We rent packing equipment to food plants, install it and keep it running. We build it in our own workshop. Our customers need hands at the end of a belt, where people now lift trays, pouches and unwrapped food into boxes. We need a self-contained pick cell: a collaborative robot arm with a gripper, standing on the cabinet that holds its controls.

The cell must pick goods from above, turn them on edge or upright, and set them down at any angle. People work beside it without a fence. It is splashed and wiped down daily, and food passes under the arm. One fitter must be able to service it on site with few kinds of spares. This is a premium product: cost matters less than hygiene and uptime. The belt and its camera are ours.

| Subject | Target or limit |
|---|---|
| Volume | 50 cells a year |
| Short lifts | 5 kg between the fingers, arm stretched level |
| Continuous picking | 3 kg, tool hanging down |
| Reach from the arm's centre, fingertips on a 900 mm high belt | 850 mm |
| Hand speed at that reach | 2.5 m/s |
| Width of goods | 5 to 130 mm |
| Grip | 105 N at each finger |
| Full gripper stroke, unloaded | 1.2 s |
| Tool mounting | ISO 9409-1-50-4-M6 |
| Floor space, arm aside | 800 x 950 mm |
| Height while picking | 1,850 mm |
| Clear height under the cabinet | 100 mm |
| Mass | 160 kg |
| Supply | 230 V single phase, 1,200 W |
| Protection | IP54 |
| Detecting people | all round, out to 2.5 m |
| Stopping | EN 60204-1 |

The designer's answer:

**What the lifts ask of the arm**

Turning goods on edge needs tilt as well as position. A four-axis arm, which only turns goods about a vertical line, is out. I take six axes.

The fingertips hang lowest when the gripper is shut, 266 mm below the flange, and the flange is 150 mm from the wrist centre. With the tips on a 900 mm belt, the wrist is then at 1,316 mm. The shoulder is at 933 + 220 = 1,153 mm. Links of 455 and 495 mm then reach √(950² − 163²) = 936 mm.

The worst hold is the whole arm level with 5 kg at the pads, 950 + 150 + 249 = 1,349 mm from the shoulder with the fingers nearly shut. The goods alone ask 5 × 9.81 × 1.349 = 66 Nm there. With the arm's own weight I estimate 165 Nm.

**Six joints in three housings**

Six single joints would need six drive boards, each with its own cap. Instead, each L-shaped housing holds two joints at right angles and one board for both. Drives in the cabinet would send every motor, brake and encoder lead through the joints. With drives in the arm, one bus cable and two power cores pass up to the wrist.

The links could be forks round the housings or beams at one side. A fork would cover the end where the board is reached, so I use beams. The price is twist: about 165 N beyond the elbow, 0.121 m off the beam's middle, gives 20 Nm. In the upper arm that is 20,000 / (2 × 3,360 × 8) = 0.4 MPa, against a yield of about 80 MPa for as-cast A356.

**Joint cartridges**

Each joint is a unit that slides into its housing and is held by one screw circle. It contains a 101:1 strain-wave gear with crossed-roller bearing, a frameless motor, a brake and two encoder rings. Three sizes serve six joints, so three spare cartridges cover the arm. Continuous motor torque is taken through the gear at 70%.

| Axis | Hold with 5 kg, Nm | Gear rated / peak | Motor | Brake |
|---|---|---|---|---|
| J1 base | 0 on a level floor | 140 / 204 | 148 | 202 |
| J2 shoulder | 165 | 140 / 204 | 148 | 202 |
| J3 elbow | 81 | 64 / 107 | 71 | 101 |
| J4 roll | 26 | 64 / 107 | 71 | 101 |
| J5 pitch | 26 | 14 / 36 | 21 | 50 |
| J6 tool | 2.5, goods 50 mm off axis | 14 / 36 | 21 | 50 |

The 165, 81 and 26 Nm are estimates to be tested. J2, J3 and J5 exceed their rated torque but stay under peak, which suits short lifts only. At J3 and J5 the next gear size does not fit: its case is 110 mm against the elbow's 98 mm barrel, and 90 mm against the wrist's 75 mm. The output bearings' tilting capacity must be confirmed with their supplier.

The upper arm is about 76 by 71 mm at its slimmest, with 8 mm walls. As a hollow ellipse its section modulus is about 24,900 mm³, so 204 Nm gives 8 MPa.

**A gripper without rails above food**

Straight slides for a 145 mm opening need rails at least that long, with wipers over the food. I use a parallelogram linkage in a body 95 mm wide. Its moving eyes run on dry polymer bushes.

One motor turns a Tr8 x 1.5 screw, and a yoke rocks two cranks. Near shut, 750 N on each crank gives 105 N at its pad, so the yoke needs 1,500 N. At about 36% screw efficiency that is 1,500 × 1.5 / (2π × 0.36) ≈ 1.0 Nm, against 1.2 Nm peak and 0.5 Nm rated. The screw locks itself, so the motor need not hold the grip. The yoke's 13.9 mm travel at 550 rpm takes 1.0 s.

**Fitting scanners into the floor space**

Two 275° scanners on opposite corners would miss the last 170 mm or so at the front right corner, and the last 250 mm or so at the rear left, where the service panel stands in the way. A person could stand there unseen, so every corner gets a scanner. The cabinet stands between neighbours, so none looks into another. Only a strip against each side stays unseen. It is deepest at the service panel, whose face lies 27 mm outside the scanners' axes and whose edges are 91 mm along from them: 190 × 27 / 91 = 56 mm at its middle, less than a leg's thickness. On a square 584 mm cabinet they would stand 413 mm plus 104 mm from the centre, and the cell would be 810 mm wide. With the corners cut to faces 140 mm wide, it is 712 mm. Depth is 860 mm, from the console's controls to the rear scanners.

**Carrying the arm without loading the deck**

The arm's 204 Nm peak must reach the frame. A 10 mm seat spans 180 mm between two 40 mm square tubes. Half the moment on its drilled section gives 102,000 / (132 × 10² / 6) = 46 MPa. A 4 mm deck of that width and span would see about 290 MPa, past the yield of 316 stainless, about 205 MPa.

So a 24 mm arm plate drops through the deck onto the seat. An O-ring seals it, and six M8 screws hold it from inside. It is finished before fitting and never welded, so welding cannot distort its face. Its threads are blind.

Unanchored, the cell resists tipping with 143 × 9.81 × 0.286 = 401 Nm, the lever running from its centre to the legs' outer ends. Each leg still has an M12 anchor hole. The arm's 204 Nm leaves 197 Nm of that, which a person leaning on the shoulder, 1,153 mm up, uses up with 197 / 1.153 = 171 N, so all four legs must be anchored before the arm runs.

**Materials and processes at 50 a year**

Casting dies or moulds would be spread over very few pieces. I use cut sheet, sand patterns, machining and printing.

| Pieces | Material | Process | What it asks of the shape |
|---|---|---|---|
| Shells, posts, console, service panel | 316 | laser, bend | one thickness, open bends |
| Deck, floor, soles, arm seat | 316 | laser | flat outlines |
| Frame tubes | 316 | saw | square ends |
| Arm plate | 316 | turn, drill | round, blind holes |
| Housings, arm links, foot | A356 | sand cast, mill | cored rooms, stock on joint faces |
| Motor cups, tool body, flange | 6061-T6 | turn, drill | features on one axis |
| Bearing plates | C45; 6061-T6 in the small size | turn, drill | features on one axis |
| Rotor shafts | 42CrMo4 | turn, harden, grind | stepped seats |
| Encoder carriers, gripper body, gripper links, paddles | 6061-T6 | mill | cutter radii inside |
| Fingers | 7075-T6 | mill | cutter radii inside |
| Cranks | 420 stainless | mill, harden, grind eyes | plain through eyes |
| Yoke | phosphor bronze | mill, ream | cross holes |
| Joint caps, cable cowl | PA12 | powder print, paint | free form |
| Link covers | acetal | turn, mill | snap catches |
| Pads | EPDM | cut from profile | one section |

Gears, motors, brakes, encoders, bearings, seals, scanners, screen and switchgear are bought.

**Cables and stopping**

The trunks run through hollow joints, so nothing hangs outside the arm. A loose coil in the foot serves J1. At J6 the leads form a flat band, coiled like a clock spring in a 54 mm room. I estimate more than one turn each way, still to be tested.

The stop button and the four scanners feed a two-channel safety controller. With the start button and the contactors' two mirror contacts they take 5 × 2 + 1 + 2 = 13 inputs; it has 16. The arm halts under power and sets its brakes; torque goes off 0.5 s later.

**Assembly and service**

1. Weld and pickle the cabinet, then bolt in the arm plate.
2. Fit the switchgear on its backplate through the 320 x 680 mm service opening.
3. Build the cartridges and screw them into their housings.
4. Stack the arm from the foot outward, threading the cables.
5. Fit boards, caps and covers.
6. Bolt the gripper's adapter to the tool flange. Close the gripper on the bench, plug it in and fix it to the adapter with two screws from outside.
7. Fit the cable cowl and the service panel.

The drive boards come out under three caps, and the cabinet is serviced from one side.

**Check against the brief**

| Target | Verdict |
|---|---|
| 50 a year | processes suit small batches; hours for 300 cartridges a year to be worked out; not costed |
| 5 kg short lifts | joints hold under every peak by estimate, acceleration to be worked out; the pads need a friction coefficient of 5 × 9.81 / (2 × 105) = 0.23 at rest, and more in motion; to be tested |
| 3 kg continuous | J2 about 138 of 140 Nm and J3 about 63 of 64 Nm with the whole arm level, less with the tool hanging; thin margins for holding alone; a picking cycle's mean torque must be worked out, then tested |
| Reach 850 mm | met, 936 mm |
| 2.5 m/s | the joints allow 180°/s × 0.850 m = 2.67 m/s; within 1,200 W, to be tested |
| Goods 5 to 130 mm | met, 1 to 145 mm |
| Grip 105 N | 1.0 of 1.2 Nm motor peak, without linkage friction, which must be added; to be tested |
| Stroke 1.2 s | 1.0 s at full speed; with starting and stopping, to be tested |
| ISO flange | met: four M6 on 50 mm, 63 mm boss, 31.5 mm pilot |
| 800 x 950 mm | met, 712 x 860 mm |
| 1,850 mm high | met, elbow top at about 1,660 mm |
| 100 mm clear | met, 122 mm under the cable glands |
| 160 kg | about 143 kg by estimate; to be weighed |
| 230 V, 1,200 W | supply outputs total 48 × 20 + 24 × 10 = 1,200 W, so with losses the mains draw would pass the limit if both ran full. The arm controller therefore holds the arm to 16 A by limiting speed and acceleration, not torque: 48 × 16 + 24 × 10 = 1,008 W leaves 192 W for losses. This may slow the hardest moves; draw in work to be tested |
| IP54 | rings and gaskets on the arm and cabinet, sealant in the gripper's split; to be tested |
| People to 2.5 m | range met, 3 m fields from all four corners; all round still open: the strip left unseen against the sides is at most 56 mm deep, and detecting a leg pressed into it is to be tested |
| EN 60204-1 | category 1 stop; missed when J2 lowers 5 kg at 180°/s with the arm level: in 0.5 s the goods alone ask 5 × 1.349² × π / 0.5 = 57 Nm, and 204 − 165 = 39 Nm is left. When J3 lowers them so, they ask 5 × 0.894² × π / 0.5 = 25 Nm of the 107 − 81 = 26 Nm left, and the forearm's own mass asks more. The controller must limit both speeds; to be tested |
| No fence | not shown: a scanner trip stops the arm, so work inside the fields needs a slow mode, and contact forces worked out to ISO/TS 15066 |
| Hygiene | the screw's grease is behind a boot and cap; food-contact proof for pads and paint, and a way to clean the open linkage, are missing |
| One fitter, few spares | three cartridges; J1's screws are reached from under the foot, so a way to lift the arm off alone must be found |

Weak spots still open:
- J5 is over its rated torque when 3 kg is held with the tool level, at about 18 Nm against 14. Continuous work must keep the tool hanging; cycles that turn goods need their own J5 sum.
- The arm joints have no hard stops. Software limits them, and holds J2 to ±120° over this deck. Safety-rated limits or hard stops must be added before release.

design.py (build123d, millimetres) builds the pieces and their assembly, and ends with product, the parts list, where each made piece names the folder of its shop programs. Part 1 of 5:

FILE: design.py
"""Food picking cell: a six-axis collaborative arm with a linkage gripper on a stainless control cabinet."""

from dataclasses import dataclass
from functools import cache
from itertools import accumulate
from math import acos, asin, atan2, cos, degrees, hypot, pi, radians, sin, sqrt, tan

from build123d import *


# ---------------------------------------------------------------- arm
DECK = 932
SHOULDER_HEIGHT, UPPER_ARM, FOREARM, FLANGE_REACH = 220, 455, 495, 150
FOREARM_DROP, TOOL_TURN = 25.6, 10
RATIO = 101
PITCH = {2.5: 0.45, 3: 0.5, 4: 0.7, 5: 0.8, 6: 1, 8: 1.25, 10: 1, 12: 1, 20: 1.5, 22: 1}
CLEAR = {2.5: 2.9, 3: 3.4, 4: 4.5, 5: 5.5, 6: 6.6, 8: 9}
LEAD_IN, SLIP, CUP_SLIP, PRESS, BOND = 0.5, 0.04, 0.1, 0.02, 0.04  # chamfer; on the diameter: play of pilots and of motor cups, interference, glue gap
WAVE_PRESS, DRIVE_PRESS, BEARING_PRESS = 0.04, 0.05, 0.015  # under the wave generator, which carries the motor's torque; of the cable tube in the gear, and of bushes; round the tube's bearing

# A joint cartridge lies along z. Its cup flange bears on the housing at z = 0; the gear is above, the motor below
CUP_FLANGE, PLATE_TOP, BEARING_TOP, SEAL_FLOOR, SPIGOT_TOP, WAVE_FLOOR = 3, 6, 3, 5, 9, 10
CUP_WALL, WAVE_SPRING, BEARING_LIP, PILOT_DEPTH, SEAM = 6, 0.6, 2.4, 3, 0.5
DOWEL, DOWEL_SLIDES, DOWEL_LENGTH, POST_ANGLES, LUG_ANGLES = 4, 4.03, 10, (0, 90, 270), (60, 180, 300)
KEY_PIN, KEY_SLIDES, KEY_DEPTH = 3, 3.03, 6  # the pins that clock a cartridge in its housing, the forearm on its hub and the tool flange
CODE_RING, READ_GAP, CARRIER, CARRIER_ARM, HEAD_W, HEAD_ROOM, TUBE_BEARING, SET_SCREW, SET_ANGLE = 4.5, 0.5, 5, 7, 8, 0.15, 4, (2.5, 4), 120
GLIDE, BAND_SQUEEZE, BAND_STRETCH = 1, 0.8, 1  # a seam's band presses its glide ring on the face that turns; stretching it on costs 0.1 of the squeeze
RETAINER_T, RETAINER_W, RETAINER_GAP, RETAINER_GROOVE, RETAINER_RIM = 0.6, 1.5, 4, (0.7, 0.5), 1.8  # snap rings shut the front bearing in: a groove's width and depth, and the hub beyond the bearing
DISC_FLOAT, BRAKE_SCALLOP, LINER_LIP = 0.7, 6.6, 1  # the brake disc needs 0.2 of its float; a liner's lip stands out of the cable tube


@dataclass(frozen=True)
class Size:
    """One of the three joint sizes, each with its own size of strain-wave gear."""
    name: str
    gear: int
    barrel: float
    band: float
    case_d: float
    case_pcd: float
    case_screws: tuple  # count, thread, length
    ring_h: float
    wave: tuple  # wave generator: diameter, height
    out_z: float
    out_d: float
    out_pcd: float
    out_screws: tuple
    web: float
    cup_d: float
    stator: tuple  # outside, bore, stack, end winding
    bearing: tuple  # number, bore, outside, width
    seal_d: float
    inner_seal: tuple  # bore, outside, width
    tube: tuple  # outside, bore
    tube_bearing: tuple  # number, bore, outside
    liner: float  # its wall
    brake: tuple  # diameter, length, diameter of the disc
    leads: tuple  # the hole for the motor's leads: diameter, angle
    tie_screw: float  # lengths
    brake_screw: float
    board_d: float
    plugs: tuple  # on the board, for the barrel's joint: motor, feedback, power, bus; those for the neck's mirror them
    leg_pitch: float  # of a bridge's three legs
    pad: tuple  # the thermal pad's reach to each side of the motor plug
    ear: float  # the spot face under each ear of the heat plate

    ring_top = property(lambda s: PLATE_TOP + s.ring_h)
    front = property(lambda s: BEARING_TOP - s.bearing[3])
    stack_top = property(lambda s: s.front - 2.5)
    stack_end = property(lambda s: s.stack_top - s.stator[2])
    cup_floor = property(lambda s: s.stack_end - s.stator[3] - 0.5)
    cup_end = property(lambda s: s.cup_floor - CUP_WALL)
    hub_end = property(lambda s: s.cup_floor - s.bearing[3] - WAVE_SPRING - BEARING_LIP)
    hub_d = property(lambda s: s.bearing[2] + 5)
    brake_end = property(lambda s: s.cup_end - s.brake[1])
    code_top = property(lambda s: s.brake_end - 0.5)
    shaft_end = property(lambda s: s.code_top - CODE_RING)
    carrier_top = property(lambda s: s.shaft_end - READ_GAP)
    carrier_end = property(lambda s: s.carrier_top - CARRIER)
    tube_end = property(lambda s: s.carrier_end - READ_GAP - CODE_RING)
    wave_top = property(lambda s: WAVE_FLOOR + s.wave[1])
    seal_roof = property(lambda s: s.wave_top + 1 + s.inner_seal[2])
    carrier_r = property(lambda s: s.post_r - 4)
    head_r = property(lambda s: s.hub_d / 2 - 1)
    post_r = property(lambda s: s.stator[0] / 2 - 3.5)
    tie_angle = property(lambda s: 180 / s.case_screws[0])
    dowel_angle = property(lambda s: 180 / s.out_screws[0])
    rim = property(lambda s: 3 * s.case_screws[1] + 2)
    case_thread = property(lambda s: 2.5 * s.case_screws[1])
    web_top = property(lambda s: s.out_z + s.web)
    pocket_floor = property(lambda s: s.out_z - PILOT_DEPTH)
    cable_bore = property(lambda s: s.tube[0] + 8)
    case_holes = property(lambda s: circle_of(s.case_pcd, s.case_screws[0]))
    tie_holes = property(lambda s: circle_of(s.case_pcd, 2, s.tie_angle))
    key_hole = property(lambda s: polar(s.case_pcd / 2, 3 * s.tie_angle))
    out_holes = property(lambda s: circle_of(s.out_pcd, s.out_screws[0]))
    dowel_hole = property(lambda s: polar(s.out_pcd / 2, s.dowel_angle))
    posts = property(lambda s: [polar(s.post_r, angle) for angle in POST_ANGLES])
    lugs = property(lambda s: [polar(s.post_r, angle) for angle in LUG_ANGLES])
    lead_hole = property(lambda s: polar(s.post_r - 0.5, s.leads[1]))
    band_bore = property(lambda s: s.case_d - BAND_STRETCH)
    band_h = property(lambda s: s.band + SEAM - GLIDE + BAND_SQUEEZE)
    ear_r = property(lambda s: s.post_r + 5)
    ears = property(lambda s: [polar(s.ear_r, angle) for angle in EAR_ANGLES])

    @property
    def sockets(self):
        """Where the plugs sit on the drive board, all on the face toward the cap; x points away from the neck."""
        return {f"{end} {name}": (side * x, y) for end, side in (("side", 1), ("neck", -1)) for name, (x, y) in zip(("motor", "feedback", "power", "bus"), self.plugs)}


LARGE = Size("Large", 25, 115, 16, 110, 102, (12, 4, 30), 16, (61, 14), 36, 85, 68, (12, 4, 16), 9, 94, (85, 52, 20, 6), (6805, 25, 37, 7), 32, (22, 28, 4), (18, 15), (6703, 17, 23), 1, (70, 14, 66), (5, 330), 20, 30,
             87, ((19, 19), (33, -12), (12, -17), (13, -32)), 6.5, (16, 11), 20)
MEDIUM = Size("Medium", 20, 98, 16, 90, 84, (12, 3, 25), 13, (49, 10), 30, 70, 56, (8, 4, 14), 8, 78, (70, 42, 14, 5), (6804, 20, 32, 7), 26, (18, 24, 3), (13, 10.5), (6701, 12, 18), 0.5, (55, 12, 51), (5, 330), 16, 28,
              72, ((14, 16), (26, -11), (10, -14), (11, -25)), 4.5, (12, 7), 16)
SMALL = Size("Small", 14, 75, 13, 70, 64, (8, 3, 25), 13, (35, 8), 27, 56, 44, (8, 3, 12), 7, 58, (50, 30, 8, 4), (6803, 17, 26, 5), 23, (15, 21, 3), (11, 8.5), (6700, 10, 15), 0.3, (48, 14, 34), (4, 240), 16, 30,
             58, ((11, 13), (10, 4), (19.5, -9), (10.75, -18)), 4.5, (12, 7), 12)


@dataclass(frozen=True)
class Housing:
    """A two-joint housing. Its barrel lies along x, with the link at -x and the cap at +x; its neck points to -z."""
    name: str
    size: Size
    side: float  # centre to the barrel's joint face
    neck: float  # centre to the neck's end
    seat: float  # centre to the seat of the neck's cartridge
    swell: float  # the barrel's largest radius
    back: float  # centre to the back of the cap
    corner: float  # radius of the cap's back edge
    seam: float  # where the cap's seam crosses the barrel's axis
    opening: tuple  # length, width and offset of the opening under the cap
    post: float  # standoffs: cup to heat plate
    stud: float  # board to cap
    wall: float
    trunks: tuple  # diameters of the barrel's cables, then of the neck's, as they lie side by side on the heat plate's back

    plate_x = property(lambda h: -h.side - h.size.cup_end + h.post)
    board_x = property(lambda h: h.plate_x + HEAT_PLATE + SPACER)
    cap_x = property(lambda h: h.board_x + BOARD + h.stud)
    tie_at = property(lambda h: (h.plate_x + h.side + h.size.tube_end, -sum(h.trunks[3:]) / 2))  # along and across the trunks, where the barrel's end their one bend


BASE_TRUNK, UPPER_TRUNK, FORE_TRUNK = (4, 3, 3), (4, 2.5, 2.5), (3.5, 2, 2)  # the bus cable, and the single cores of 48 V and 0 V
TOOL_TRUNK = (1, 1, 1, 1.3, 1.3)  # through J6 the bus is three twisted pairs of AWG 30, with no sheath
TRUNK_HEADING = -20  # on a heat plate
SHOULDER = Housing("Shoulder", LARGE, 70, 128, 128, 63, 85, 22, 29, (126, 106, 0), 50, 30, 8, UPPER_TRUNK + BASE_TRUNK)
ELBOW = Housing("Elbow", MEDIUM, 64, 118, 96, 53, 76, 20, 28, (106, 87, 0), 50, 15, 8, UPPER_TRUNK + FORE_TRUNK)
WRIST = Housing("Wrist", SMALL, 53, 84, 84, 41, 64, 14, 21, (82, 68, 0), 45, 25, 6, FORE_TRUNK + TOOL_TRUNK)
HOUSINGS = (SHOULDER, ELBOW, WRIST)
INLET_PEG = (6.17, -1.78, 3)  # place from the plug's middle, and diameter
CAST_WALL, UPPER_ARM_WALL, SEAM_TILT, RIM, STOCK = 6, 8, 33, 7, 2.5
LINK_BREAK = 0.3  # on the links' edges where a milled face meets the skin
CAP_WALL, CAP_GAP, CAP_LIP, CAP_FLOOR, CAP_POCKET, CAP_LEAD_IN, CAP_WASHER = 2.5, 0.3, 6, 3, 12, 0.8, 0.5
CORD, GLAND_DEPTH, GLAND_WIDTH = 2, 1.55, 2.7  # O-rings of caps, covers, foot, arm plate and cowl
FACE_SEAL, RIM_SEAL = (1, 0.75, 1.5), (1.5, 1.1, 2)  # O-rings of the tool end and the gripper: cord, depth and width of the groove
BOARD, SPACER, HEAT_PLATE = 1.6, 6, 3
EAR_ANGLES, EAR_LUG, EAR_THREAD = (115, 245), 15, 10.5  # two lugs in each housing take the heat plate's ears
TIE_W, TIE_T, TIE_HOLE = 2.5, 1, 3.5  # cable ties

# Link beams, one row a section: place along the link, outer face, inner face, half width of the outer face, half width, form (1 a circle, -1 square at the inner face)
UPPER_ARM_ROWS = [(-8, -153, -88, 48, 54.5, -1), (25, -161, -88, 46, 54, -1), (70, -167, -88, 42, 51, -0.7), (140, -167, -88, 36, 44, -0.2), (215, -163, -87, 31, 39, 0),
                  (290, -157, -86, 30, 38, 0), (350, -151, -85, 31, 39, -0.1), (405, -143, -83, 34, 42, -0.6), (440, -137, -82, 38, 45, -1), (462, -134, -82, 40, 46, -1)]
FOREARM_ROWS = [(130, -49, 49, 36, 49, 1), (140, -51, 49, 36, 49, 1), (165, -76, 41, 35, 48, 0.8), (195, -101, 15, 33, 44, 0.5), (230, -115, -19, 30, 36, 0.25), (270, -120, -45, 25, 29, 0.08),
                (315, -121, -60, 23, 27, 0), (365, -121, -66, 22, 27, 0), (420, -119, -68, 23, 30, -0.2), (465, -113, -68, 27, 33, -0.8), (501, -105, -68, 30, 35, -1)]


@dataclass(frozen=True)
class Hub:
    """The end of a link, bolted to a gear's output. Lengths count from the cartridge's seat."""
    size: Size
    radii: tuple  # at the joint, at the cover
    face: float
    cover: tuple  # diameter, height
    mouth: float


SHOULDER_HUB = Hub(LARGE, (58, 54), 86, (96, 17), 84)
ELBOW_HUB = Hub(MEDIUM, (49.5, 46), 73, (82, 14), 72)
WRIST_HUB = Hub(SMALL, (38, 36), 55, (64, 10), 54)
COVER_EDGE, MOUTH_DEPTH, BEAD, BEAD_AT, BEAD_WIDTH, BEAD_RAMP = 3, 9, 0.4, 8, 2.5, 0.5
CATCHES, CATCH_W, CATCH_T, CATCH_ROOT, CATCH_CUT = 3, 10, 1, -4.9, 6  # of a link cover
NECK_SCREWS, NECK_BORE, NECK_SINK = 8, 82, 9.6  # radial M4 screws of the forearm's root, under the J4 band
NECK_START, NECK_END = ELBOW.neck + SEAM, ELBOW.neck + MEDIUM.band + SEAM
NECK_SCREW_AT, NECK_KEY_AT, NECK_KEY_SLOT = ELBOW.neck + 10.8, ELBOW.neck + 4.5, 6
NECK_SCREW_TURN = MEDIUM.dowel_angle / 2  # they point between the hub's output screws and its dowel

FOOT_HEIGHT = SHOULDER_HEIGHT - SHOULDER.neck - LARGE.band - SEAM
FOOT_FLARE = [(74, 24), (67.5, 41), (61, 58), (58, FOOT_HEIGHT)]
FOOT_D, FOOT_PAD, FOOT_POCKET, FOOT_ROOM, FOOT_SEAL_D = 149, 11, 16, (100, 90), 110
FOOT_PCD, FOOT_BOLTS, FOOT_DOWEL, FOOT_DOWEL_PLAY, FOOT_DOWEL_PCD = 134, 6, 6, 0.1, 128
GLAND_Z, GLAND_FACE, GLAND_BOSS, FOOT_EARTH_AT = 25, 70, 42, (17, -17)
SEAT_PROUD = 1  # the arm plate stands so far out of the deck

# Tool end, along the J6 cartridge's z. The flange is ISO 9409-1-50-4-M6.
TOOL_FACE = FLANGE_REACH - WRIST.seat
TOOL_D, TOOL_FLARE, TOOL_LINE, FLANGE_PROUD = 85, 34, (0.8, 0.4), 1
TOOL_ROOM, TOOL_LEDGE, FLANGE_D, FLANGE_THICK, FLANGE_SCREW_PCD, FLANGE_SINK = 54, (64, 46), 80, 10, 72, 6.8
ISO_PCD, ISO_BOSS, ISO_BOSS_H, ISO_PILOT, ISO_PILOT_DEPTH, ISO_DOWEL = 50, 63, 6, 31.5, 6.5, 6
FLANGE_SEAL_D, FLANGE_PORT, PLUG_D, PLUG_NOSE, PLUG_END, PLUG_OUTLET = 66.2, 10, 11, 8, -14, -10  # the gripper's M8 plug, from the flange's face
BUTTON_Z, BUTTON_ANGLES, SOCKET_Z, SOCKET_ANGLE = 47, (83, 115), 48, 42
PORTS, SPOT_DEPTH, PORT_GASKET = {"button": (10, 14), "socket": (12, 18.5)}, 1.2, 1.5  # thread and spot face; the gasket is squeezed to the spot face's depth
TOOL_BOARD_PCD, TOOL_BOARD_CUT, TOOL_TIE_AT = 58.5, (23, 22, 185), (-14, 0)  # the cut: its radius
TOOL_SOCKETS = {"power": (20, -9.5, 180), "bus": (18.5, 2.5, 180), "gripper": (-3, -21, 90), "first button": (0.5, 18, 270), "second button": (-6.5, 16.5, 270), "socket": (9, 13.5, 270)}  # x, y, the way it opens

# ---------------------------------------------------------------- gripper: x is the way it opens, z = 0 is the flange
BODY_W, BODY_D, BODY_R, BODY_WAIST, BODY_H, BODY_TIP = 95, 68, 22, 60, 142, 50
ROOM_W, ROOM_D, LEDGE_W, LEDGE_H, ADAPTER_H, SLOT_W, SPINE_W, SPINE_TOP = 64, 52, 76, 8, 12, 30, 8, 122
ROOM_R, ROOM_LEAD_IN, RIM_SEAL_Z, BOSS_SEAL, ADAPTER_HOLE, ADAPTER_SLOT = 4, 0.8, -2.5, (59.4, 48.4), 20, (26, 6)
CRANK_AT, CRANK, YOKE_PIN = (25, -83), 27, 11.5
INNER_AT, MID_AT, LINK, LINK_ANGLE = (12, -111), (28, -102), 87, 53
OUTER_LINK, PIN, EYE, PLAY, PIN_RUNS, PIN_TIGHT = 91, 4, 10, 0.1, 4.03, 3.98
BUSH_D, BUSH_L, CRANK_BUSH_L = 5.5, 4, 6  # in every eye that turns
CRANK_T, MID_T, LINK_W, LINK_BAR, FORK_LONG, FORK_SHORT = 2 * CRANK_BUSH_L, 4, 22, 9, 48, 18
FINGER_T = MID_T + 2 * (PLAY + BUSH_L)
YOKE_W, YOKE_H, YOKE_CORE, YOKE_NOSE, YOKE_DROP, CRANK_TAIL, TAIL_W, BLOCK = 32, 10, 13, 12, 6.7, 17, 13, 7
PADDLE_W, PADDLE_H, PADDLE_T, PADDLE_END, PAD_T, PAD_LIP = 98, 34, 6, -231, 3, 3
OPENING, STEM_W, STEM_ROOM, STEM_SCREWS, TAB_T, CHANNEL = (1, 145), 10, 0.15, (-175.5, -182.5), 7, 1.5
MOTOR_D, MOTOR_H, MOTOR_PILOT, MOTOR_PCD, LEAD_SCREW_END = 40, 36, 20, 28, -98
LEAD_SCREW, LEAD, BOOT, BOOT_FOLDS = 8, 1.5, (9, 14, 0.6), 5  # Tr8 x 1.5, ISO 2904; the boot's bore, outside and wall
NUT_D, NUT_STUB, NUT_FLANGE, NUT_SCREWS, NUT_CAP_BASE, NUT_CAP_ROOM = 10.2, 1.5, (26, 3.5), [(0, -10), (0, 10)], 3, (8.5, 16)
CASE_SCREWS, CASE_SEAT, CASE_THREAD = [(x, z) for x in (-36, 36) for z in (-20, -44)] + [(0, -132)], 26, 10.5
ADAPTER_SCREWS, ADAPTER_SEAT, BONDED_SEAL = [(-7, -7), (7, -7)], 29, (4.1, 7.2, 1)  # from the rear
GRIPPER_SOCKETS = {"tool": (-18, 8), "motor": (19, 9), "sensors": (19, -12)}
GRIPPER_BOARD, GRIPPER_BOARD_Z, GRIPPER_BOARD_HOLES, GRIPPER_BOARD_POST = (52, 34), -32, [(-18.5, -2), (18.5, -2)], 2

# ---------------------------------------------------------------- cabinet
CABINET, CORNER, LEG, SHEET, DECK_T, DECK_EDGE = 584, 99, 145, 2, 4, 3
HALF, FLAT = CABINET / 2, CABINET / 2 - CORNER
WALL_TOP = DECK - DECK_T
EDGE_BREAK = 0.2  # on the cut edges of sheets too large to tumble
LEG_W, LEG_WINDOW, SOLE_T, ANCHOR_AT, ANCHOR_D, POST_T, POST_LEG, FLOOR_T = 134, (110, 131), 6, 226, 14, 3, 93, 3
FRAME_TUBE, FRAME_WALL, RAIL_X, BEAM_Y = 40, 3, 265, 110
PLATE_H, PLATE_PLAY, ARM_SEAT, SEAT_PCD, DECK_LEAD_IN = 24, 0.4, (150, 10), 110, 0.6
DOOR_W, DOOR_Z, DOOR_STANDOFF, DOOR_DEPTH = 380, (148, 912), 16, 15
DOOR_OPENING, DOOR_LIP, GASKET_T, DOOR_EARTH_AT = (320, 680), 10, 6, (-110, -280)  # the foam is squeezed from 6 to 4
DOOR_SCREWS = [(y, z) for y in (-177, 177) for z in (171, 535, 899)]
CONSOLE_W, CONSOLE_TOP, FASCIA, FASCIA_LEAN, CONSOLE_OPENING = 380, 913, 326, 40, (330, 340, 700)
SCREEN, SCREEN_AT, SCREEN_CUT, SCREEN_DEPTH = (298, 191), 160, (282, 175), 24
PANEL_HOLE, BUTTON_ROW, STOP_X, LAMP_ROW, LAMP_X = 22.3, 295, -160, 25, (80, 120, 160)
SCANNER_W, SCANNER_D, SCANNER_Z, SCANNER_BASE, SCANNER_H, SCANNER_HOOD = 105, 99, 279, 6, 39, (62, 88, 34)
BRACKET_T, BRACKET_Z, BRACKET_REACH, CHEEK_H, CHEEK_SCREWS, CHEEK_SCREW_Z = 3, (268, 358), 104, 36, (26, 70), 297
SCANNER_SHIM = (4, 8, 0.5)  # DIN 988; shims take up what room the bends leave between cheek and scanner
BRACKET_SCREWS, SCANNER_CABLE_Z, GROMMET_HOLE, SCANNER_CABLE = [(-35, 335), (35, 335)], 297, 12, 5
WALL_PLUG_AT, WALL_PLUG_HOLE, COWL_COLLAR = (0, 237), 16, (28, 10)
COWL_W, COWL_H, COWL_Y, COWL_FLANGE, COWL_WALL, CABLE_HOLE = 41, 53, (-160, -215), (56, 88, 3), 2.5, (30, -200)
ARM_CABLE, COWL_HOLE, COWL_SEAL, COWL_SEAL_Y = 11, 15, (40, 76, 6), -198
COWL_SCREWS = [(x, y) for x in (-24, 24) for y in (-162, -234)]
TAIL_X, TAIL_HEX, TAIL_HEX_H, TAIL_H, TAIL_D, TAIL_BORE, TAIL_BARBS, TAIL_PITCH, TAIL_SPIGOT = -160, 50, 13, 70, (35, 38), 28, 5, 10, 36
TAIL_END, TAIL_FLOOR, TAIL_THREAD = -DECK_T - 4, 2, 20
BACKPLATE, BACKPLATE_Z, BACKPLATE_T, RAIL_ROWS, DIN_LENGTH, DIN_SCREW_Y = (300, 560), 580, 4, (770, 590, 410), 300, (-125, 125)
BACKPLATE_SCREWS = [(y, BACKPLATE_Z + z) for y in (-135, 135) for z in (-265, 265)]
CONTROLLER, CONTROLLER_AT, FLOOR_GLANDS, ISOLATOR_AT, EARTH_AT = (200, 240, 110), (-40, 0), [(60, 230), (-20, 230)], (60, 780), [(130, 230), (130, 170)]
BOSS_D, BOSS_H = 16, 8
CONTROLLER_SCREWS = [(CONTROLLER_AT[0] + x, y) for x in (-80, 80) for y in (-130, 130)]


# ---------------------------------------------------------------- common features
BASE = (Align.CENTER, Align.CENTER, Align.MIN)
TOP = (Align.CENTER, Align.CENTER, Align.MAX)


def polar(r, angle):
    return r * cos(radians(angle)), r * sin(radians(angle))


def circle_of(d, count, start=0):
    return [polar(d / 2, start + k * 360 / count) for k in range(count)]


def broken(corners):
    """An outline's points; a corner with a third number is chamfered by it."""
    points = []
    for before, corner, after in zip(corners[-1:] + corners[:-1], corners, corners[1:] + corners[:1]):
        here = Vector(corner[:2])
        points += [tuple(here + (Vector(p[:2]) - here).normalized() * corner[2])[:2] for p in (before, after)] if len(corner) > 2 else [corner]
    return points


def half_section(corners):
    """The sketch that a round piece is revolved from: (radius, z) or (radius, z, chamfer)."""
    with BuildSketch(Plane.XZ) as sketch:
        with BuildLine():
            Polyline(broken(corners), close=True)
        make_face()
    return sketch.sketch


def ring(inside, outside, z0, z1):
    return half_section([(inside / 2, z0), (outside / 2, z0), (outside / 2, z1), (inside / 2, z1)])


def revolved(corners):
    with BuildPart() as part:
        revolve(half_section(corners), Axis.Z)
    return part.part


def tapped(d, depth):
    """Blind threads at the current locations, with the tap drill three pitches deeper."""
    Cylinder(d / 2, depth, align=TOP, mode=Mode.SUBTRACT)
    Cylinder((d - PITCH[d]) / 2, depth + 3 * PITCH[d], align=TOP, mode=Mode.SUBTRACT)


def bored(d, depth):
    Cylinder(d / 2, depth, align=TOP, mode=Mode.SUBTRACT)


def o_ring(path, cord=CORD):
    with BuildPart() as seal:
        with BuildSketch(Plane(path @ 0, z_dir=path % 0)):
            Circle(cord / 2)
        sweep(path=path)
    return seal.part


def make_round_seal(d, cord=CORD):
    with BuildPart() as seal:
        Torus(d / 2, cord / 2)
    return seal.part


def make_flat_ring(inside, outside, thickness):
    with BuildPart() as washer:
        revolve(ring(inside, outside, 0, thickness), Axis.Z)
    return washer.part


def at(plane, points):
    return Locations([plane * Pos(x, y) for x, y in points])


def beyond(plane, depth=400):
    """All that lies in front of a plane."""
    return Solid.make_box(800, 800, depth, Plane(plane.location * Pos(-400, -400)))


def in_between(rows, step):
    """Rows at even steps, on smooth curves through the given ones."""
    rates = [[(v - u) / (b[0] - a[0]) for u, v in zip(a, b)] for a, b in zip(rows, rows[1:])]
    slopes = [rates[0], *([2 * p * q / (p + q) if p * q > 0 else 0 for p, q in zip(a, b)] for a, b in zip(rates, rates[1:])), rates[-1]]
    count = round((rows[-1][0] - rows[0][0]) / step)
    for i in range(count + 1):
        s = rows[0][0] + (rows[-1][0] - rows[0][0]) * i / count
        k = max(j for j in range(len(rows) - 1) if rows[j][0] <= s)
        h = rows[k + 1][0] - rows[k][0]
        t = (s - rows[k][0]) / h
        yield [(1 + 2 * t) * (1 - t) ** 2 * a + t * (1 - t) ** 2 * h * p + t * t * (3 - 2 * t) * b + t * t * (t - 1) * h * q for a, b, p, q in zip(rows[k], rows[k + 1], slopes[k], slopes[k + 1])]


# ---------------------------------------------------------------- sculpted bodies
def both_sides(points, knots):
    """The two sides of an outline, from its points at y >= 0."""
    speeds = [(a - b).length / abs(p - q) for a, b, p, q in ((*points[:2], *knots[:2]), (*points[-2:], *knots[-2:]))]
    return [Edge.make_spline([Vector(p.X, side * p.Y, p.Z) for p in points], [Vector(0, side * speeds[0], 0), Vector(0, -side * speeds[1], 0)], parameters=knots, scale=False) for side in (1, -1)]


def lofted(sections):
    """The solid through such outlines, one side at a time."""
    sides = [Shell.make_loft([Wire([pair[side]]) for pair in sections]).face() for side in (0, 1)]
    return Solid(Shell([*sides, Face(Wire(sections[0])), Face(Wire(sections[-1]))])).fix()


def housing_depth(h, x, y, z):
    """How far a point lies under the skin: a swelling barrel with a rounded back, and a neck blended into it."""
    r, off_axis, off_neck = h.size.barrel / 2, hypot(y, z), hypot(x, y, max(z, 0))
    radius = h.swell - (h.swell - r) * (x / h.side) ** 2 * (1.25 if x > 0 else 1)
    a, b = off_axis - radius + h.corner, x - h.back + h.corner
    barrel, neck = hypot(max(a, 0), max(b, 0)) + min(max(a, b), 0) - h.corner, off_neck - r
    alike = (y * y + max(z, 0) ** 2) / max(off_axis * off_neck, 1)
    blend = max((h.side - r + r * (1.3 * alike + 0.25 * (1 + x / r))) * (1 - alike) * min(0.2 - z / r, 1), 0.01)
    return max(blend - abs(barrel - neck), 0) ** 2 / (4 * blend) - min(barrel, neck)


def housing_section(h, wall, centre, way):
    """The outline in the plane through centre that holds way and y."""
    points = []
    for k in range(15):
        ray = way * -cos(k * pi / 14) + Vector(0, sin(k * pi / 14), 0)
        near, far = 0, 2.5 * h.swell
        while far - near > 0.001:
            middle = (near + far) / 2
            near, far = (middle, far) if housing_depth(h, *(centre + ray * middle)) > wall else (near, middle)
        points.append(centre + ray * near)
    return both_sides(points, list(range(15)))


@cache
def housing_body(h, wall=0):
    """Lofted up the neck and fanned round the corner; it runs past both joint faces."""
    pivot, sections = h.side + 6 + wall, []
    for t in (k / 32 for k in range(33)):
        c, s = polar(1, 90 * t * (0.3 + 1.4 * t - 0.7 * t * t))
        drop = pivot + (h.neck - h.side) * (1 - t) ** 3
        sections.append(housing_section(h, wall, Vector(-pivot, 0, -drop) + Vector(c, 0, s) / max(c / pivot, s / drop), Vector(c, 0, s)))
    return lofted(sections)


def side_plane(h):
    return Plane((-h.side, 0, 0), x_dir=(0, 0, 1), z_dir=(-1, 0, 0))


def neck_plane(h):
    return Plane((0, 0, -h.seat), x_dir=(-1, 0, 0), z_dir=(0, 0, -1))


def seam_plane(h):
    c, s = polar(1, SEAM_TILT)
    return Plane((h.seam, 0, 0), x_dir=(-s, 0, c), z_dir=(c, 0, s))


BEAM_KNOTS = list(accumulate([0, 13, 11, 4, 4, 13, 20, 17, 13, 13, 13]))


def beam_section(z, outer, inner, face, half, form):
    """A crowned outer face with crisp edges, and sides that swell and close round the inner face."""
    t, square, round_ = inner - outer, max(-form, 0), max(form, 0)
    flank = [(0, 0), (0.4, 0.45 * face), (1.2, face - 5), (2.6, face - 1.4), (6, face + 0.9), (0.28 * t, face + 0.7 * (half - face)), (0.58 * t, half),
             ((0.83 + 0.03 * square) * t, (0.94 + 0.06 * square) * half), ((0.955 + 0.015 * square) * t, (0.7 + 0.16 * square) * half), (0.99 * t, (0.35 + 0.1 * square) * half), (t, 0)]
    points = []
    for (x, y), knot in zip(flank, BEAM_KNOTS):
        c, s = polar(1, 180 * knot / BEAM_KNOTS[-1])
        points.append(Vector(outer + x + round_ * (t / 2 * (1 - c) - x), y + round_ * (half * s - y), z))
    return both_sides(points, BEAM_KNOTS)


def beam(rows, wall=0):
    """The loft through the rows or, with a wall, the room inside it."""
    rows = list(in_between(rows, 12))
    sections = []
    for before, (z, outer, inner, face, half, form), after in zip(rows[:1] + rows, rows, rows[1:] + rows[-1:]):
        lean = [hypot(1, (after[k] - before[k]) / (after[0] - before[0])) for k in (1, 2)]
        sections.append(beam_section(z, outer + wall * lean[0], inner - wall * lean[1], face - 0.8 * wall, half - wall, form))
    return lofted(sections)


def hub_plane(h, z):
    """The seat of a barrel's cartridge, seen from the link that it carries."""
    return Plane((-h.side, 0, z), x_dir=(0, 0, 1), z_dir=(-1, 0, 0))


def hub_body(hub, start=None, end=None):
    """A link's end, which narrows toward its cover."""
    first, (r0, r1) = hub.size.band + SEAM, hub.radii
    start, end = start or first, end or hub.face
    with BuildPart() as part:
        with BuildSketch(Plane.XZ):
            with BuildLine():
                side = Spline((r0, start), (r0 - 0.2 * (r0 - r1), (first + hub.face) / 2), (r1, end))
                Polyline(side @ 1, (0, end), (0, start), side @ 0)
            make_face()
        revolve(axis=Axis.Z)
        chamfer(part.edges().filter_by(GeomType.CIRCLE), LINK_BREAK)
    return part.part


def drum(plane, d, z0, z1):
    return Solid.make_cylinder(d / 2, z1 - z0, plane.offset(z0))


# ---------------------------------------------------------------- joint cartridge: made pieces
def cup_profile(s):
    outside, flange, stator, seat = (s.cup_d - CUP_SLIP) / 2, s.case_d / 2, s.stator[0] / 2, s.bearing[2] / 2
    return [(stator, CUP_FLANGE, LEAD_IN), (flange, CUP_FLANGE), (flange, 0, 0.3), (outside, 0), (outside, s.cup_end, 1), ((s.hub_d - SLIP) / 2, s.cup_end), ((s.hub_d - SLIP) / 2, s.hub_end, LEAD_IN),
            (seat - 1.5, s.hub_end), (seat - 1.5, s.hub_end + BEARING_LIP), (seat, s.hub_end + BEARING_LIP), (seat, s.cup_floor, LEAD_IN), (stator - 1.5, s.cup_floor), (stator - 1.5, s.stack_end), (stator, s.stack_end)]


def make_motor_cup(s):
    with BuildPart() as cup:
        revolve(half_section(cup_profile(s)), Axis.Z)
        with at(Plane.XY.offset(CUP_FLANGE), s.case_holes):
            bored(CLEAR[s.case_screws[1]], CUP_FLANGE)
        with at(Plane.XY.offset(CUP_FLANGE), s.tie_holes):
            bored(2.5, CUP_FLANGE)
        with at(Plane.XY.offset(CUP_FLANGE), [s.key_hole]):
            bored(KEY_SLIDES, CUP_FLANGE)
        with at(Plane.XY.offset(s.cup_floor), s.posts[:1] + s.lugs):
            bored(3, CUP_WALL)
        with at(Plane.XY.offset(s.cup_floor), [s.lead_hole]):
            bored(s.leads[0], CUP_WALL)
    return cup.part


def plate_profile(s):
    outside = s.bearing[2]
    spigot, pilot, low = (s.wave[0] + 0.2 - SLIP) / 2, (s.stator[0] - SLIP) / 2, s.front - RETAINER_RIM
    return [(s.seal_d / 2, SPIGOT_TOP, LEAD_IN), (spigot, SPIGOT_TOP, LEAD_IN), (spigot, PLATE_TOP), (s.case_d / 2, PLATE_TOP, 0.3), (s.case_d / 2, CUP_FLANGE), (pilot, CUP_FLANGE), (pilot, 0.5, LEAD_IN),
            (s.hub_d / 2, 0.5), (s.hub_d / 2, low, 0.3), (outside / 2, low, 0.3), (outside / 2, BEARING_TOP), (outside / 2 - 1.5, BEARING_TOP), (outside / 2 - 1.5, BEARING_TOP + 0.6),
            (s.seal_d / 2 - 1.2, BEARING_TOP + 0.6), (s.seal_d / 2 - 1.2, SEAL_FLOOR), (s.seal_d / 2, SEAL_FLOOR)]


def retainer_groove(s, in_bore):
    """Its diameter and its two walls: in the plate behind the front bearing, or on the shaft before it."""
    width, depth = RETAINER_GROOVE
    d, middle = (s.bearing[2] + 2 * depth, s.front - RETAINER_T / 2) if in_bore else (s.bearing[1] - 2 * depth, BEARING_TOP + RETAINER_T / 2)
    return d, middle - width / 2, middle + width / 2


def make_bearing_plate(s):
    with BuildPart() as plate:
        revolve(half_section(plate_profile(s)), Axis.Z)
        revolve(ring(s.bearing[1], *retainer_groove(s, True)), Axis.Z, mode=Mode.SUBTRACT)
        with at(Plane.XY.offset(PLATE_TOP), s.case_holes):
            bored(CLEAR[s.case_screws[1]], PLATE_TOP - CUP_FLANGE)
        with at(Plane.XY.offset(PLATE_TOP), s.tie_holes):
            bored(CLEAR[2.5], PLATE_TOP - CUP_FLANGE)
        with at(Plane.XY.offset(PLATE_TOP), [s.key_hole]):
            bored(KEY_SLIDES, PLATE_TOP - CUP_FLANGE)
    return plate.part


def shaft_profile(s):
    """From the top down: the inner seal's land, wave generator, seal and bearing, magnet seat and collar, bearing, brake, code ring."""
    bore, b, top, front = s.tube[0] / 2 + 0.75, s.bearing[1], s.seal_roof - 0.5, s.front
    land, wave, seat, magnet, collar = s.inner_seal[0] / 2, (b - 1 + WAVE_PRESS) / 2, (b + PRESS / 2) / 2, (b + 3 - BOND) / 2, b / 2 + 3.5
    brake, code = (b - 1 - CUP_SLIP) / 2, land - SLIP / 2
    return [(bore, top), (land, top, 0.3), (land, s.wave_top), (wave, s.wave_top, 0.3), (wave, WAVE_FLOOR), (seat, WAVE_FLOOR), (seat, front), (magnet, front, 0.3), (magnet, s.stack_end), (collar, s.stack_end),
            (collar, s.stack_end - 2), (magnet, s.stack_end - 2), (magnet, s.cup_floor), (seat, s.cup_floor), (seat, s.hub_end - 0.5), (brake, s.hub_end - 0.5), (brake, s.code_top), (code, s.code_top),
            (code, s.shaft_end, 0.3), (bore, s.shaft_end)]


def flats(s, play=0):
    """The two flats on which the brake's disc slides."""
    with BuildSketch() as sketch:
        with Locations([(0, side * ((s.inner_seal[0] + play) / 2 + 1)) for side in (1, -1)]):
            Rectangle(s.inner_seal[0] / 2 + 1, 2)
    return sketch.sketch


def make_rotor_shaft(s):
    with BuildPart() as shaft:
        revolve(half_section(shaft_profile(s)), Axis.Z)
        root, low, top = retainer_groove(s, False)
        revolve(ring(root, s.bearing[2], low, top), Axis.Z, mode=Mode.SUBTRACT)
        extrude(Plane.XY.offset(s.code_top) * flats(s), s.hub_end - 0.5 - s.code_top, mode=Mode.SUBTRACT)
    return shaft.part


def tube_profile(s):
    """Pressed into the gear's output up to one shoulder; its other end runs in the carrier's bearing."""
    outside, bore, top, shoulder = s.tube[0] / 2, s.tube[1] / 2, s.out_z - 1, s.carrier_top + 0.1
    tight, sliding = (s.tube_bearing[1] + DRIVE_PRESS) / 2, (s.tube_bearing[1] - PRESS) / 2
    return [(bore, top, 0.2), (tight, top, 0.3), (tight, s.seal_roof), (outside, s.seal_roof), (outside, shoulder), (sliding, shoulder), (sliding, s.tube_end, 0.3), (bore, s.tube_end, 0.2)]


def make_cable_tube(s):
    with BuildPart() as tube:
        revolve(half_section(tube_profile(s)), Axis.Z)
    return tube.part


def carrier_outline(s):
    with BuildSketch() as sketch:
        Circle(s.carrier_r - SLIP / 2)
        with Locations([Rot(0, 0, angle) * Pos(s.post_r / 2, 0) for angle in LUG_ANGLES]):
            SlotCenterToCenter(s.post_r, CARRIER_ARM)
        fillet(sketch.vertices().filter_by(lambda v: abs(hypot(v.X, v.Y) - s.carrier_r) < SLIP and v.X < s.carrier_r - 0.5), 3.2)
    return sketch.sketch


def head_notch(s, room=HEAD_ROOM):
    """The glue fills the room round the read head."""
    with BuildSketch() as sketch:
        with Locations((s.head_r + s.carrier_r / 2, 0)):
            SlotCenterToCenter(s.carrier_r, HEAD_W + room)
    return sketch.sketch


def make_encoder_carrier(s):
    """Holds the cable tube's bearing and the read head on one axis; its rim centres it between the brake's lugs."""
    top, outside, seat = Plane.XY.offset(s.carrier_top), s.tube_bearing[2], s.tube_bearing[2] - BEARING_PRESS
    with BuildPart() as carrier:
        with BuildSketch(top.offset(-CARRIER)):
            add(carrier_outline(s))
            add(head_notch(s), mode=Mode.SUBTRACT)
        extrude(amount=CARRIER)
        with BuildSketch(top):
            Circle(s.carrier_r - SLIP / 2)
            Circle((s.hub_d + 1) / 2, mode=Mode.SUBTRACT)
            add(head_notch(s), mode=Mode.SUBTRACT)
        extrude(amount=1)
        with Locations(top):
            bored(outside - 2, CARRIER)
            CounterSinkHole(seat / 2, seat / 2 + 0.3, TUBE_BEARING, 90)
        with at(top, s.lugs):
            bored(CLEAR[3], CARRIER)
    return carrier.part


def make_band(s):
    with BuildPart() as band:
        revolve(ring(s.band_bore, s.barrel, 0, s.band_h), Axis.Z)
    return band.part


def glide_outline(s):
    with BuildSketch() as sketch:
        Circle(s.barrel / 2)
        Circle(s.case_d / 2 + 0.2, mode=Mode.SUBTRACT)
    return sketch.sketch


def make_glide_ring(s):
    with BuildPart() as glide:
        extrude(glide_outline(s), GLIDE)
    return glide.part


# ---------------------------------------------------------------- joint cartridge: bought parts
def race(s, gap):
    """The crossed rollers' vee between the gear's ring and its output, bottom to top."""
    r, middle = (s.out_d - SLIP) / 2 + gap, PLATE_TOP + 2 + s.ring_h / 2
    return [(r, middle - 3), (r - 3, middle), (r, middle + 3)]


def make_gear_ring(s):
    """Outer ring of the crossed-roller bearing, with the hat-shaped flexspline, drawn round and without teeth"""
    inner, bore, top = (s.out_d - SLIP) / 2 + 0.2, s.wave[0] / 2 + 0.1, s.wave_top
    with BuildPart() as gear:
        revolve(half_section([(bore, PLATE_TOP), (s.case_d / 2, PLATE_TOP), (s.case_d / 2, s.ring_top, 0.3), (inner, s.ring_top), *race(s, 0.2)[::-1], (inner, PLATE_TOP + 2), (bore + 1, PLATE_TOP + 2), (bore + 1, top), (bore, top)]), Axis.Z)
        with at(Plane.XY.offset(s.ring_top), s.case_holes):
            bored(CLEAR[s.case_screws[1]], s.ring_h)
        with at(Plane.XY.offset(s.ring_top), s.tie_holes):
            bored(CLEAR[2.5], s.ring_h)
            bored(4.8, s.ring_top - s.tie_screw - 0.3)
        with at(Plane.XY.offset(s.ring_top), [s.key_hole]):
            bored(KEY_SLIDES, s.ring_h)
    return gear.part


def make_gear_output(s):
    """Inner ring and circular spline, closed by the output flange, which holds the inner lip seal."""
    outside, bore, floor, tube, seal = (s.out_d - SLIP) / 2, s.wave[0] / 2 + 1.3, s.wave_top + 1, s.tube_bearing[1] / 2, s.inner_seal[1] / 2
    with BuildPart() as output:
        revolve(half_section([(bore, PLATE_TOP + 2.5), (outside, PLATE_TOP + 2.5), *race(s, 0), (outside, s.out_z, LEAD_IN), (tube, s.out_z, LEAD_IN), (tube, s.seal_roof), (seal, s.seal_roof), (seal, floor), (bore, floor)]), Axis.Z)
        with at(Plane.XY.offset(s.out_z), s.out_holes):
            bored(s.out_screws[1], s.out_screws[2] - s.web + 1.5)
        with at(Plane.XY.offset(s.out_z), [s.dowel_hole]):
            bored(DOWEL - PRESS, DOWEL_LENGTH / 2)
    return output.part


def make_wave_generator(s):
    bore, r, top = (s.bearing[1] - 1) / 2, s.wave[0] / 2, s.wave_top
    return revolved([(bore, WAVE_FLOOR), (bore + 3, WAVE_FLOOR), (bore + 3, WAVE_FLOOR + 2), (r, WAVE_FLOOR + 2), (r, top), (r - 2, top), (r - 2, top - 1), (r - 5, top - 1), (r - 5, top), (bore, top)])


def make_stator(s):
    outside, bore, stack, winding = s.stator
    with BuildPart() as stator:
        revolve(ring(bore, outside - BOND, s.stack_end, s.stack_top), Axis.Z)
        with BuildSketch(Plane.XY.offset(s.stack_end - winding)):
            with PolarLocations((outside + bore) / 4 - 0.8, 12):
                RectangleRounded((outside - bore) / 2 - 4.5, bore * 0.24, 2)
        extrude(amount=stack + 2 * winding)
    return stator.part


def make_magnet_ring(s):
    with BuildPart() as magnets:
        revolve(ring(s.bearing[1] + 3, s.stator[1] - 4, s.stack_end, s.stack_top), Axis.Z)
        with BuildSketch(Plane.XY.offset(s.stack_end)):
            with PolarLocations(s.stator[1] / 2 - 2.2, 10):
                Rectangle(2.6, s.stator[1] * 0.2)
        extrude(amount=s.stator[2])
    return magnets.part


def make_bearing_ring(bore, outside, width, inner):
    """The inner ring carries the row of balls, which runs in the outer ring's track."""
    r = (bore + 0.32 * (outside - bore)) / 2 + (0 if inner else 0.1)
    track = [(r, 0), (r, width / 2 - 0.5), (r + 0.5, width / 2), (r, width / 2 + 0.5), (r, width)]
    return revolved([*track, (bore / 2, width), (bore / 2, 0)] if inner else [*track, (outside / 2, width, 0.3), (outside / 2, 0, 0.3)])


def make_retainer(s, in_bore):
    d = retainer_groove(s, in_bore)[0]
    with BuildPart() as retainer:
        revolve(ring(*((d - 2 * RETAINER_W, d) if in_bore else (d, d + 2 * RETAINER_W)), 0, RETAINER_T), Axis.Z)
        Box(d, RETAINER_GAP, RETAINER_T, align=(Align.MIN, Align.CENTER, Align.MIN), mode=Mode.SUBTRACT)
    return retainer.part


def liner_length(s):
    return int((s.out_z - 1 - s.tube_end) / 2)


def make_tube_liner(s):
    """Two meet in the middle of a cable tube; each has a rounded lip."""
    bore, outside, lip, end = s.tube[1] / 2 - s.liner, (s.tube[1] - BOND) / 2, s.tube_bearing[1] / 2 - 0.2, -liner_length(s)
    with BuildPart() as liner:
        revolve(half_section([(bore, end), (outside, end, 0.2), (outside, 0), (lip, 0), (lip, LINER_LIP), (bore, LINER_LIP)]), Axis.Z)
        fillet(liner.edges().group_by(Axis.Z)[-1].sort_by(SortBy.RADIUS)[0], 0.8 * LINER_LIP)
    return liner.part


def make_wave_spring(s):
    """Drawn flat, at its fitted height"""
    with BuildPart() as spring:
        revolve(ring(s.bearing[2] - 4.5, s.bearing[2] - 0.4, 0, WAVE_SPRING), Axis.Z)
    return spring.part


def make_shaft_seal(bore, seat, width):
    lip, outside = bore / 2, seat / 2 + 0.1  # its rubber case is oversize
    return revolved([(lip + 1, 0), (outside, 0), (outside, width), (outside - 1, width), (outside - 1, 1.2), (lip + 1.6, 1.2), (lip + 0.8, width - 0.5), (lip, width - 1)])

def make_brake(s):
    """Coil, springs and armature round the friction disc's room; its three lugs run on to the encoder carrier. Where its rim passes the screws' circle, it has three scallops."""
    r, room, bore = s.brake[0] / 2, s.brake[2] / 2 + 0.5, s.bearing[1] / 2 + 2
    with BuildPart() as brake:
        revolve(half_section([(s.hub_d / 2, s.cup_end), (r, s.cup_end), (r, s.brake_end), (bore, s.brake_end), (bore, s.brake_end + 2), (room, s.brake_end + 2), (room, s.brake_end + 4.4), (bore, s.brake_end + 4.4),
                              (bore, s.hub_end - 0.5), (s.hub_d / 2, s.hub_end - 0.5)]), Axis.Z)
        with BuildSketch(Plane.XY.offset(s.carrier_top)):
            with Locations([Rot(0, 0, angle) * Pos(s.post_r - 0.8, 0) for angle in LUG_ANGLES]):
                RectangleRounded(8, 7, 1)
        extrude(amount=s.cup_end - s.carrier_top)
        add(drum(Plane.XY, 2 * s.carrier_r, s.carrier_top, s.brake_end), mode=Mode.SUBTRACT)
        with at(Plane.XY.offset(s.cup_end), s.lugs):
            bored(CLEAR[3], s.cup_end - s.carrier_top)
        if r > s.post_r:
            with at(Plane.XY.offset(s.cup_end), circle_of(2 * s.post_r, 3)):
                bored(BRAKE_SCALLOP, s.brake[1])
    return brake.part


def make_brake_disc(s):
    """It floats on the shaft's flats, and the brake's own faces stop it before its hub meets the shoulder or the code ring."""
    bore, r, z, low, top = (s.bearing[1] - 1) / 2, s.brake[2] / 2, s.brake_end, s.code_top + DISC_FLOAT, s.hub_end - 0.5 - DISC_FLOAT
    with BuildPart() as disc:
        revolve(half_section([(bore, low), (bore + 2, low), (bore + 2, z + 2.2), (r, z + 2.2), (r, z + 4.2), (bore + 2, z + 4.2), (bore + 2, top), (bore, top)]), Axis.Z)
        with BuildSketch(Plane.XY.offset(low)):
            add(flats(s, CUP_SLIP))
            Circle(bore + 1, mode=Mode.INTERSECT)
        extrude(amount=top - low)
    return disc.part


def set_screw_plane(r, z):
    return Plane((*polar(r, SET_ANGLE), z + CODE_RING / 2), z_dir=(*polar(1, SET_ANGLE), 0))


def make_code_ring(s, bore, nose):
    """Held by a set screw; nose: how far its hub stands out to meet the bearing's inner ring."""
    with BuildPart() as code:
        revolve(ring(bore, s.hub_d, 0, CODE_RING), Axis.Z)
        if nose:
            revolve(ring(bore, bore + 1.6, CODE_RING, CODE_RING + nose), Axis.Z)
        with Locations(set_screw_plane(s.hub_d / 2, 0)):
            bored(SET_SCREW[0], s.hub_d / 2)
    return code.part


def make_motor_encoder_ring(s):
    return make_code_ring(s, s.inner_seal[0], 0)


def make_output_encoder_ring(s):
    return make_code_ring(s, s.tube_bearing[1], READ_GAP + CARRIER - TUBE_BEARING)


def make_read_head(s):
    """Potted, with a sensor on each face."""
    with BuildPart() as head:
        with BuildSketch(Plane.XY.offset(s.carrier_end)):
            add(head_notch(s, 0))
            Circle(s.carrier_r, mode=Mode.INTERSECT)
        extrude(amount=CARRIER)
    return head.part


# ---------------------------------------------------------------- housings, caps and boards
def opening_of(h, less=0):
    length, width, offset = h.opening
    with BuildSketch() as sketch:
        with Locations((offset, 0)):
            SlotOverall(length - 2 * less, width - 2 * less)
    return sketch.sketch


@cache
def housing_room(h):
    """The cored room, which leaves a rim behind each joint face and under the cap, and the heat plate's two lugs."""
    with BuildSketch(cap_plane(h, h.plate_x + STOCK)) as lugs:
        with Locations([Rot(0, 0, angle) * Pos(h.size.ear_r + 15, 0) for angle in EAR_ANGLES]):
            SlotCenterToCenter(30, h.size.ear - 2)
    room = housing_body(h, h.wall) - beyond(side_plane(h).offset(-h.size.rim)) - beyond(neck_plane(h).offset(-h.size.rim)) - beyond(seam_plane(h).offset(-RIM))
    return room - extrude(lugs.sketch, -STOCK - EAR_LUG, mode=Mode.PRIVATE)


def make_housing(h):
    s = h.size
    with BuildPart() as housing:
        add(housing_body(h))
        for face in (side_plane(h), neck_plane(h).offset(h.neck - h.seat), seam_plane(h)):
            add(beyond(face), mode=Mode.SUBTRACT)
        add(housing_room(h), mode=Mode.SUBTRACT)
        extrude(seam_plane(h).offset(1) * opening_of(h), -RIM - 1.5, mode=Mode.SUBTRACT)
        loft([seam_plane(h).offset(0.2) * opening_of(h, -CAP_LEAD_IN - 0.2), seam_plane(h).offset(-CAP_LEAD_IN - 0.2) * opening_of(h, 0.2)], ruled=True, mode=Mode.SUBTRACT)
        if h.neck > h.seat:
            add(drum(neck_plane(h), s.case_d + 0.5, 0, h.neck), mode=Mode.SUBTRACT)
        for seat in (side_plane(h), neck_plane(h)):
            add(seat * revolved([(0, 1), (s.cup_d / 2 + LEAD_IN, 1), (s.cup_d / 2 + LEAD_IN, 0), (s.cup_d / 2, -LEAD_IN), (s.cup_d / 2, -s.rim - 0.5), (0, -s.rim - 0.5)]), mode=Mode.SUBTRACT)
            with at(seat, s.case_holes):
                tapped(s.case_screws[1], s.case_thread)
            with at(seat, [s.key_hole]):
                bored(KEY_PIN - PRESS, KEY_DEPTH)
        with at(cap_plane(h, h.plate_x), s.ears):
            Cylinder(s.ear / 2, h.back, align=BASE, mode=Mode.SUBTRACT)
            tapped(4, EAR_THREAD)
    return housing.part


def cap_plane(h, x):
    """Square to the barrel, turned like the barrel's cartridge but facing the cap."""
    return Plane((x, 0, 0), x_dir=(0, 0, 1), z_dir=(1, 0, 0))


def cap_pockets(h, more=0):
    """Screw pockets, which run out over the cap's edge on the two larger caps."""
    run = 2 if h is WRIST else 30
    with BuildSketch() as sketch:
        with Locations([Rot(0, 0, angle) * Pos(h.size.post_r + run / 2 - 0.5, 0) for angle in POST_ANGLES]):
            SlotCenterToCenter(run, CAP_POCKET + 2 * more)
    return sketch.sketch


def make_cap(h):
    seam = seam_plane(h).offset(CAP_GAP)
    with BuildPart() as room:
        add(housing_body(h, CAP_WALL) & beyond(seam.offset(CAP_WALL)))
        extrude(cap_plane(h, h.cap_x) * cap_pockets(h, 2), h.back, mode=Mode.SUBTRACT)
    with BuildPart() as cap:
        add(housing_body(h) & beyond(seam))
        add(room.part, mode=Mode.SUBTRACT)
        extrude(seam * opening_of(h, 0.25), -CAP_LIP)
        extrude(seam.offset(-1.8) * (opening_of(h) - opening_of(h, GLAND_DEPTH)), -GLAND_WIDTH, mode=Mode.SUBTRACT)
        extrude(seam.offset(CAP_WALL + 0.5) * opening_of(h, 3.7), -2 * CAP_LIP, mode=Mode.SUBTRACT)
        extrude(cap_plane(h, h.cap_x + CAP_FLOOR) * cap_pockets(h), h.back, mode=Mode.SUBTRACT)
        with at(cap_plane(h, h.cap_x + CAP_FLOOR), h.size.posts):
            bored(CLEAR[3], CAP_FLOOR)
    return cap.part


def make_cap_seal(h):
    return o_ring(opening_of(h, GLAND_DEPTH / 2).wire())


def round_plate(d, holes, hole_d):
    with BuildSketch() as sketch:
        Circle(d / 2)
        with Locations(holes):
            Circle(hole_d / 2, mode=Mode.SUBTRACT)
    return sketch.sketch


def tie_holes(place, width):
    return [(place[0], place[1] + side * (width + TIE_T) / 2) for side in (1, -1)]


def heat_plate_outline(h):
    """Its ears lead the drives' heat into the housing; the trunks are tied to its back and leave by its notch"""
    s, (x, y) = h.size, h.tie_at
    with BuildSketch() as sketch:
        Circle(s.board_d / 2 - 1)
        with Locations([Rot(0, 0, angle) * Pos(s.ear_r / 2, 0) for angle in EAR_ANGLES]):
            SlotCenterToCenter(s.ear_r, s.ear - 1)
        with Locations(Rot(0, 0, TRUNK_HEADING)):
            with Locations((x + 4.5, y + sum(h.trunks) / 2)):
                RectangleRounded(s.board_d, s.board_d, 3, align=(Align.MIN, Align.MAX), mode=Mode.SUBTRACT)
            with Locations(tie_holes(h.tie_at, sum(h.trunks))):
                Circle(TIE_HOLE / 2, mode=Mode.SUBTRACT)
        for places, d in ((s.ears, CLEAR[4]), (s.posts[:1], CLEAR[3])):
            with Locations(places):
                Circle(d / 2, mode=Mode.SUBTRACT)
    return sketch.sketch


def make_heat_plate(h):
    with BuildPart() as plate:
        extrude(heat_plate_outline(h), HEAT_PLATE)
        with Locations(h.size.posts[1:]):
            Hole(3 / 2)
    return plate.part


def make_cable_tie(cables, thickness):
    """Through two holes in a plate that lies above z = 0, and round the cables under it"""
    width, height = sum(cables), max(cables)
    with BuildPart() as tie:
        with BuildSketch(Plane.YZ):
            with Locations((0, (thickness - height) / 2)):
                RectangleRounded(width + 2 * TIE_T, thickness + height + 2 * TIE_T, 1 + TIE_T)
                RectangleRounded(width, thickness + height, 1, mode=Mode.SUBTRACT)
        extrude(amount=TIE_W / 2, both=True)
        with Locations((0, 0, -height)):
            Box(4.5, 4.5, 3, align=TOP)
        with Locations((0, 0, -height - TIE_T)):
            Box(TIE_W, 2 * TIE_T, 3, align=TOP, mode=Mode.SUBTRACT)  # the head's window for strap and pawl
    return tie.part


def drive_board_outline(s):
    return round_plate(s.board_d, s.posts, 3.2)


def make_drive_board(s):
    with BuildPart() as board:
        extrude(drive_board_outline(s), BOARD)
        if s is LARGE:  # the two pegs of the Molex Mega-Fit inlet
            with Locations(s.sockets["neck power"]), Locations(both(INLET_PEG[:2])):
                Hole(INLET_PEG[2] / 2)
    return board.part


def make_thermal_pad(s):
    """Over one bridge, with a window for the motor plug's legs"""
    with BuildPart() as pad:
        with Locations((0, -s.pad[0])):
            Box(3 * s.leg_pitch + 1, sum(s.pad), SPACER, align=(Align.CENTER, Align.MIN, Align.MIN))
        Box(3 * s.leg_pitch - 2, 3, SPACER, align=BASE, mode=Mode.SUBTRACT)
    return pad.part


# ---------------------------------------------------------------- links
UPPER_ARM_ENDS = [(hub_plane(SHOULDER, 0), SHOULDER_HUB), (hub_plane(ELBOW, UPPER_ARM), ELBOW_HUB)]
FOREARM_ENDS = [(hub_plane(WRIST, FOREARM), WRIST_HUB)]
ROOT_RIM = 5


def link_room(rows, ends, wall):
    """The cored room of a beam, which opens into each hub between web and cover."""
    with BuildPart() as room:
        add(beam(rows, wall))
        for plane, hub in ends:
            floor, roof = hub.size.web_top + STOCK, hub.face - MOUTH_DEPTH
            add(drum(plane, hub.size.case_d + 11, 0, floor), mode=Mode.SUBTRACT)
            add(drum(plane, 2 * hub.radii[1] + 12, roof, hub.face + 30), mode=Mode.SUBTRACT)
            add(drum(plane, 2 * (hub.radii[1] - CAST_WALL + 0.5), floor, roof))
    return room.part


def gear_pocket(s):
    """The room for a gear's ring and screw heads, the pilot for its output, and the way for its cables."""
    r, pilot = s.case_d / 2 + 0.5, s.out_d / 2
    return [(0, s.band), (r, s.band), (r, s.pocket_floor), (pilot, s.pocket_floor, LEAD_IN), (pilot, s.out_z), (s.cable_bore / 2, s.out_z), (s.cable_bore / 2, s.web_top + 1), (0, s.web_top + 1)]


def output_holes(plane, s):
    with at(plane.offset(s.web_top), s.out_holes):
        bored(CLEAR[s.out_screws[1]], s.web)
    with at(plane.offset(s.web_top), [s.dowel_hole]):
        bored(DOWEL_SLIDES, s.web)


def mouth_profile(hub):
    """The cover's flat with its bevel, its bore and the groove for its bead."""
    r, flat, groove = hub.mouth / 2, hub.radii[1] + 1, hub.face - BEAD_AT
    return [(0, hub.size.web_top), (r, hub.size.web_top), (r, groove - BEAD_WIDTH), (r + 0.6, groove - BEAD_WIDTH), (r + 0.6, groove), (r, groove), (r, hub.face, 1), (flat, hub.face), (flat + 10, hub.face + 10), (flat + 10, hub.face + 20), (0, hub.face + 20)]


def hub_features(ends):
    for plane, hub in ends:
        add(plane * revolved(gear_pocket(hub.size)), mode=Mode.SUBTRACT)
        add(plane * revolved(mouth_profile(hub)), mode=Mode.SUBTRACT)
        output_holes(plane, hub.size)


def make_upper_arm():
    with BuildPart() as link:
        add(beam(UPPER_ARM_ROWS))
        for plane, hub in UPPER_ARM_ENDS:
            add(plane * hub_body(hub))
        add(link_room(UPPER_ARM_ROWS, UPPER_ARM_ENDS, UPPER_ARM_WALL), mode=Mode.SUBTRACT)
        hub_features(UPPER_ARM_ENDS)
    return link.part


def neck_screws():
    """Planes on the forearm's neck that face outward, one for each radial screw."""
    return [Plane((x, y, NECK_SCREW_AT), z_dir=(x, y, 0)) for x, y in circle_of(MEDIUM.case_d, NECK_SCREWS, NECK_SCREW_TURN)]


def forearm_room():
    return link_room(FOREARM_ROWS, FOREARM_ENDS, CAST_WALL) & beyond(Plane.XY.offset(NECK_END + ROOT_RIM), 500)
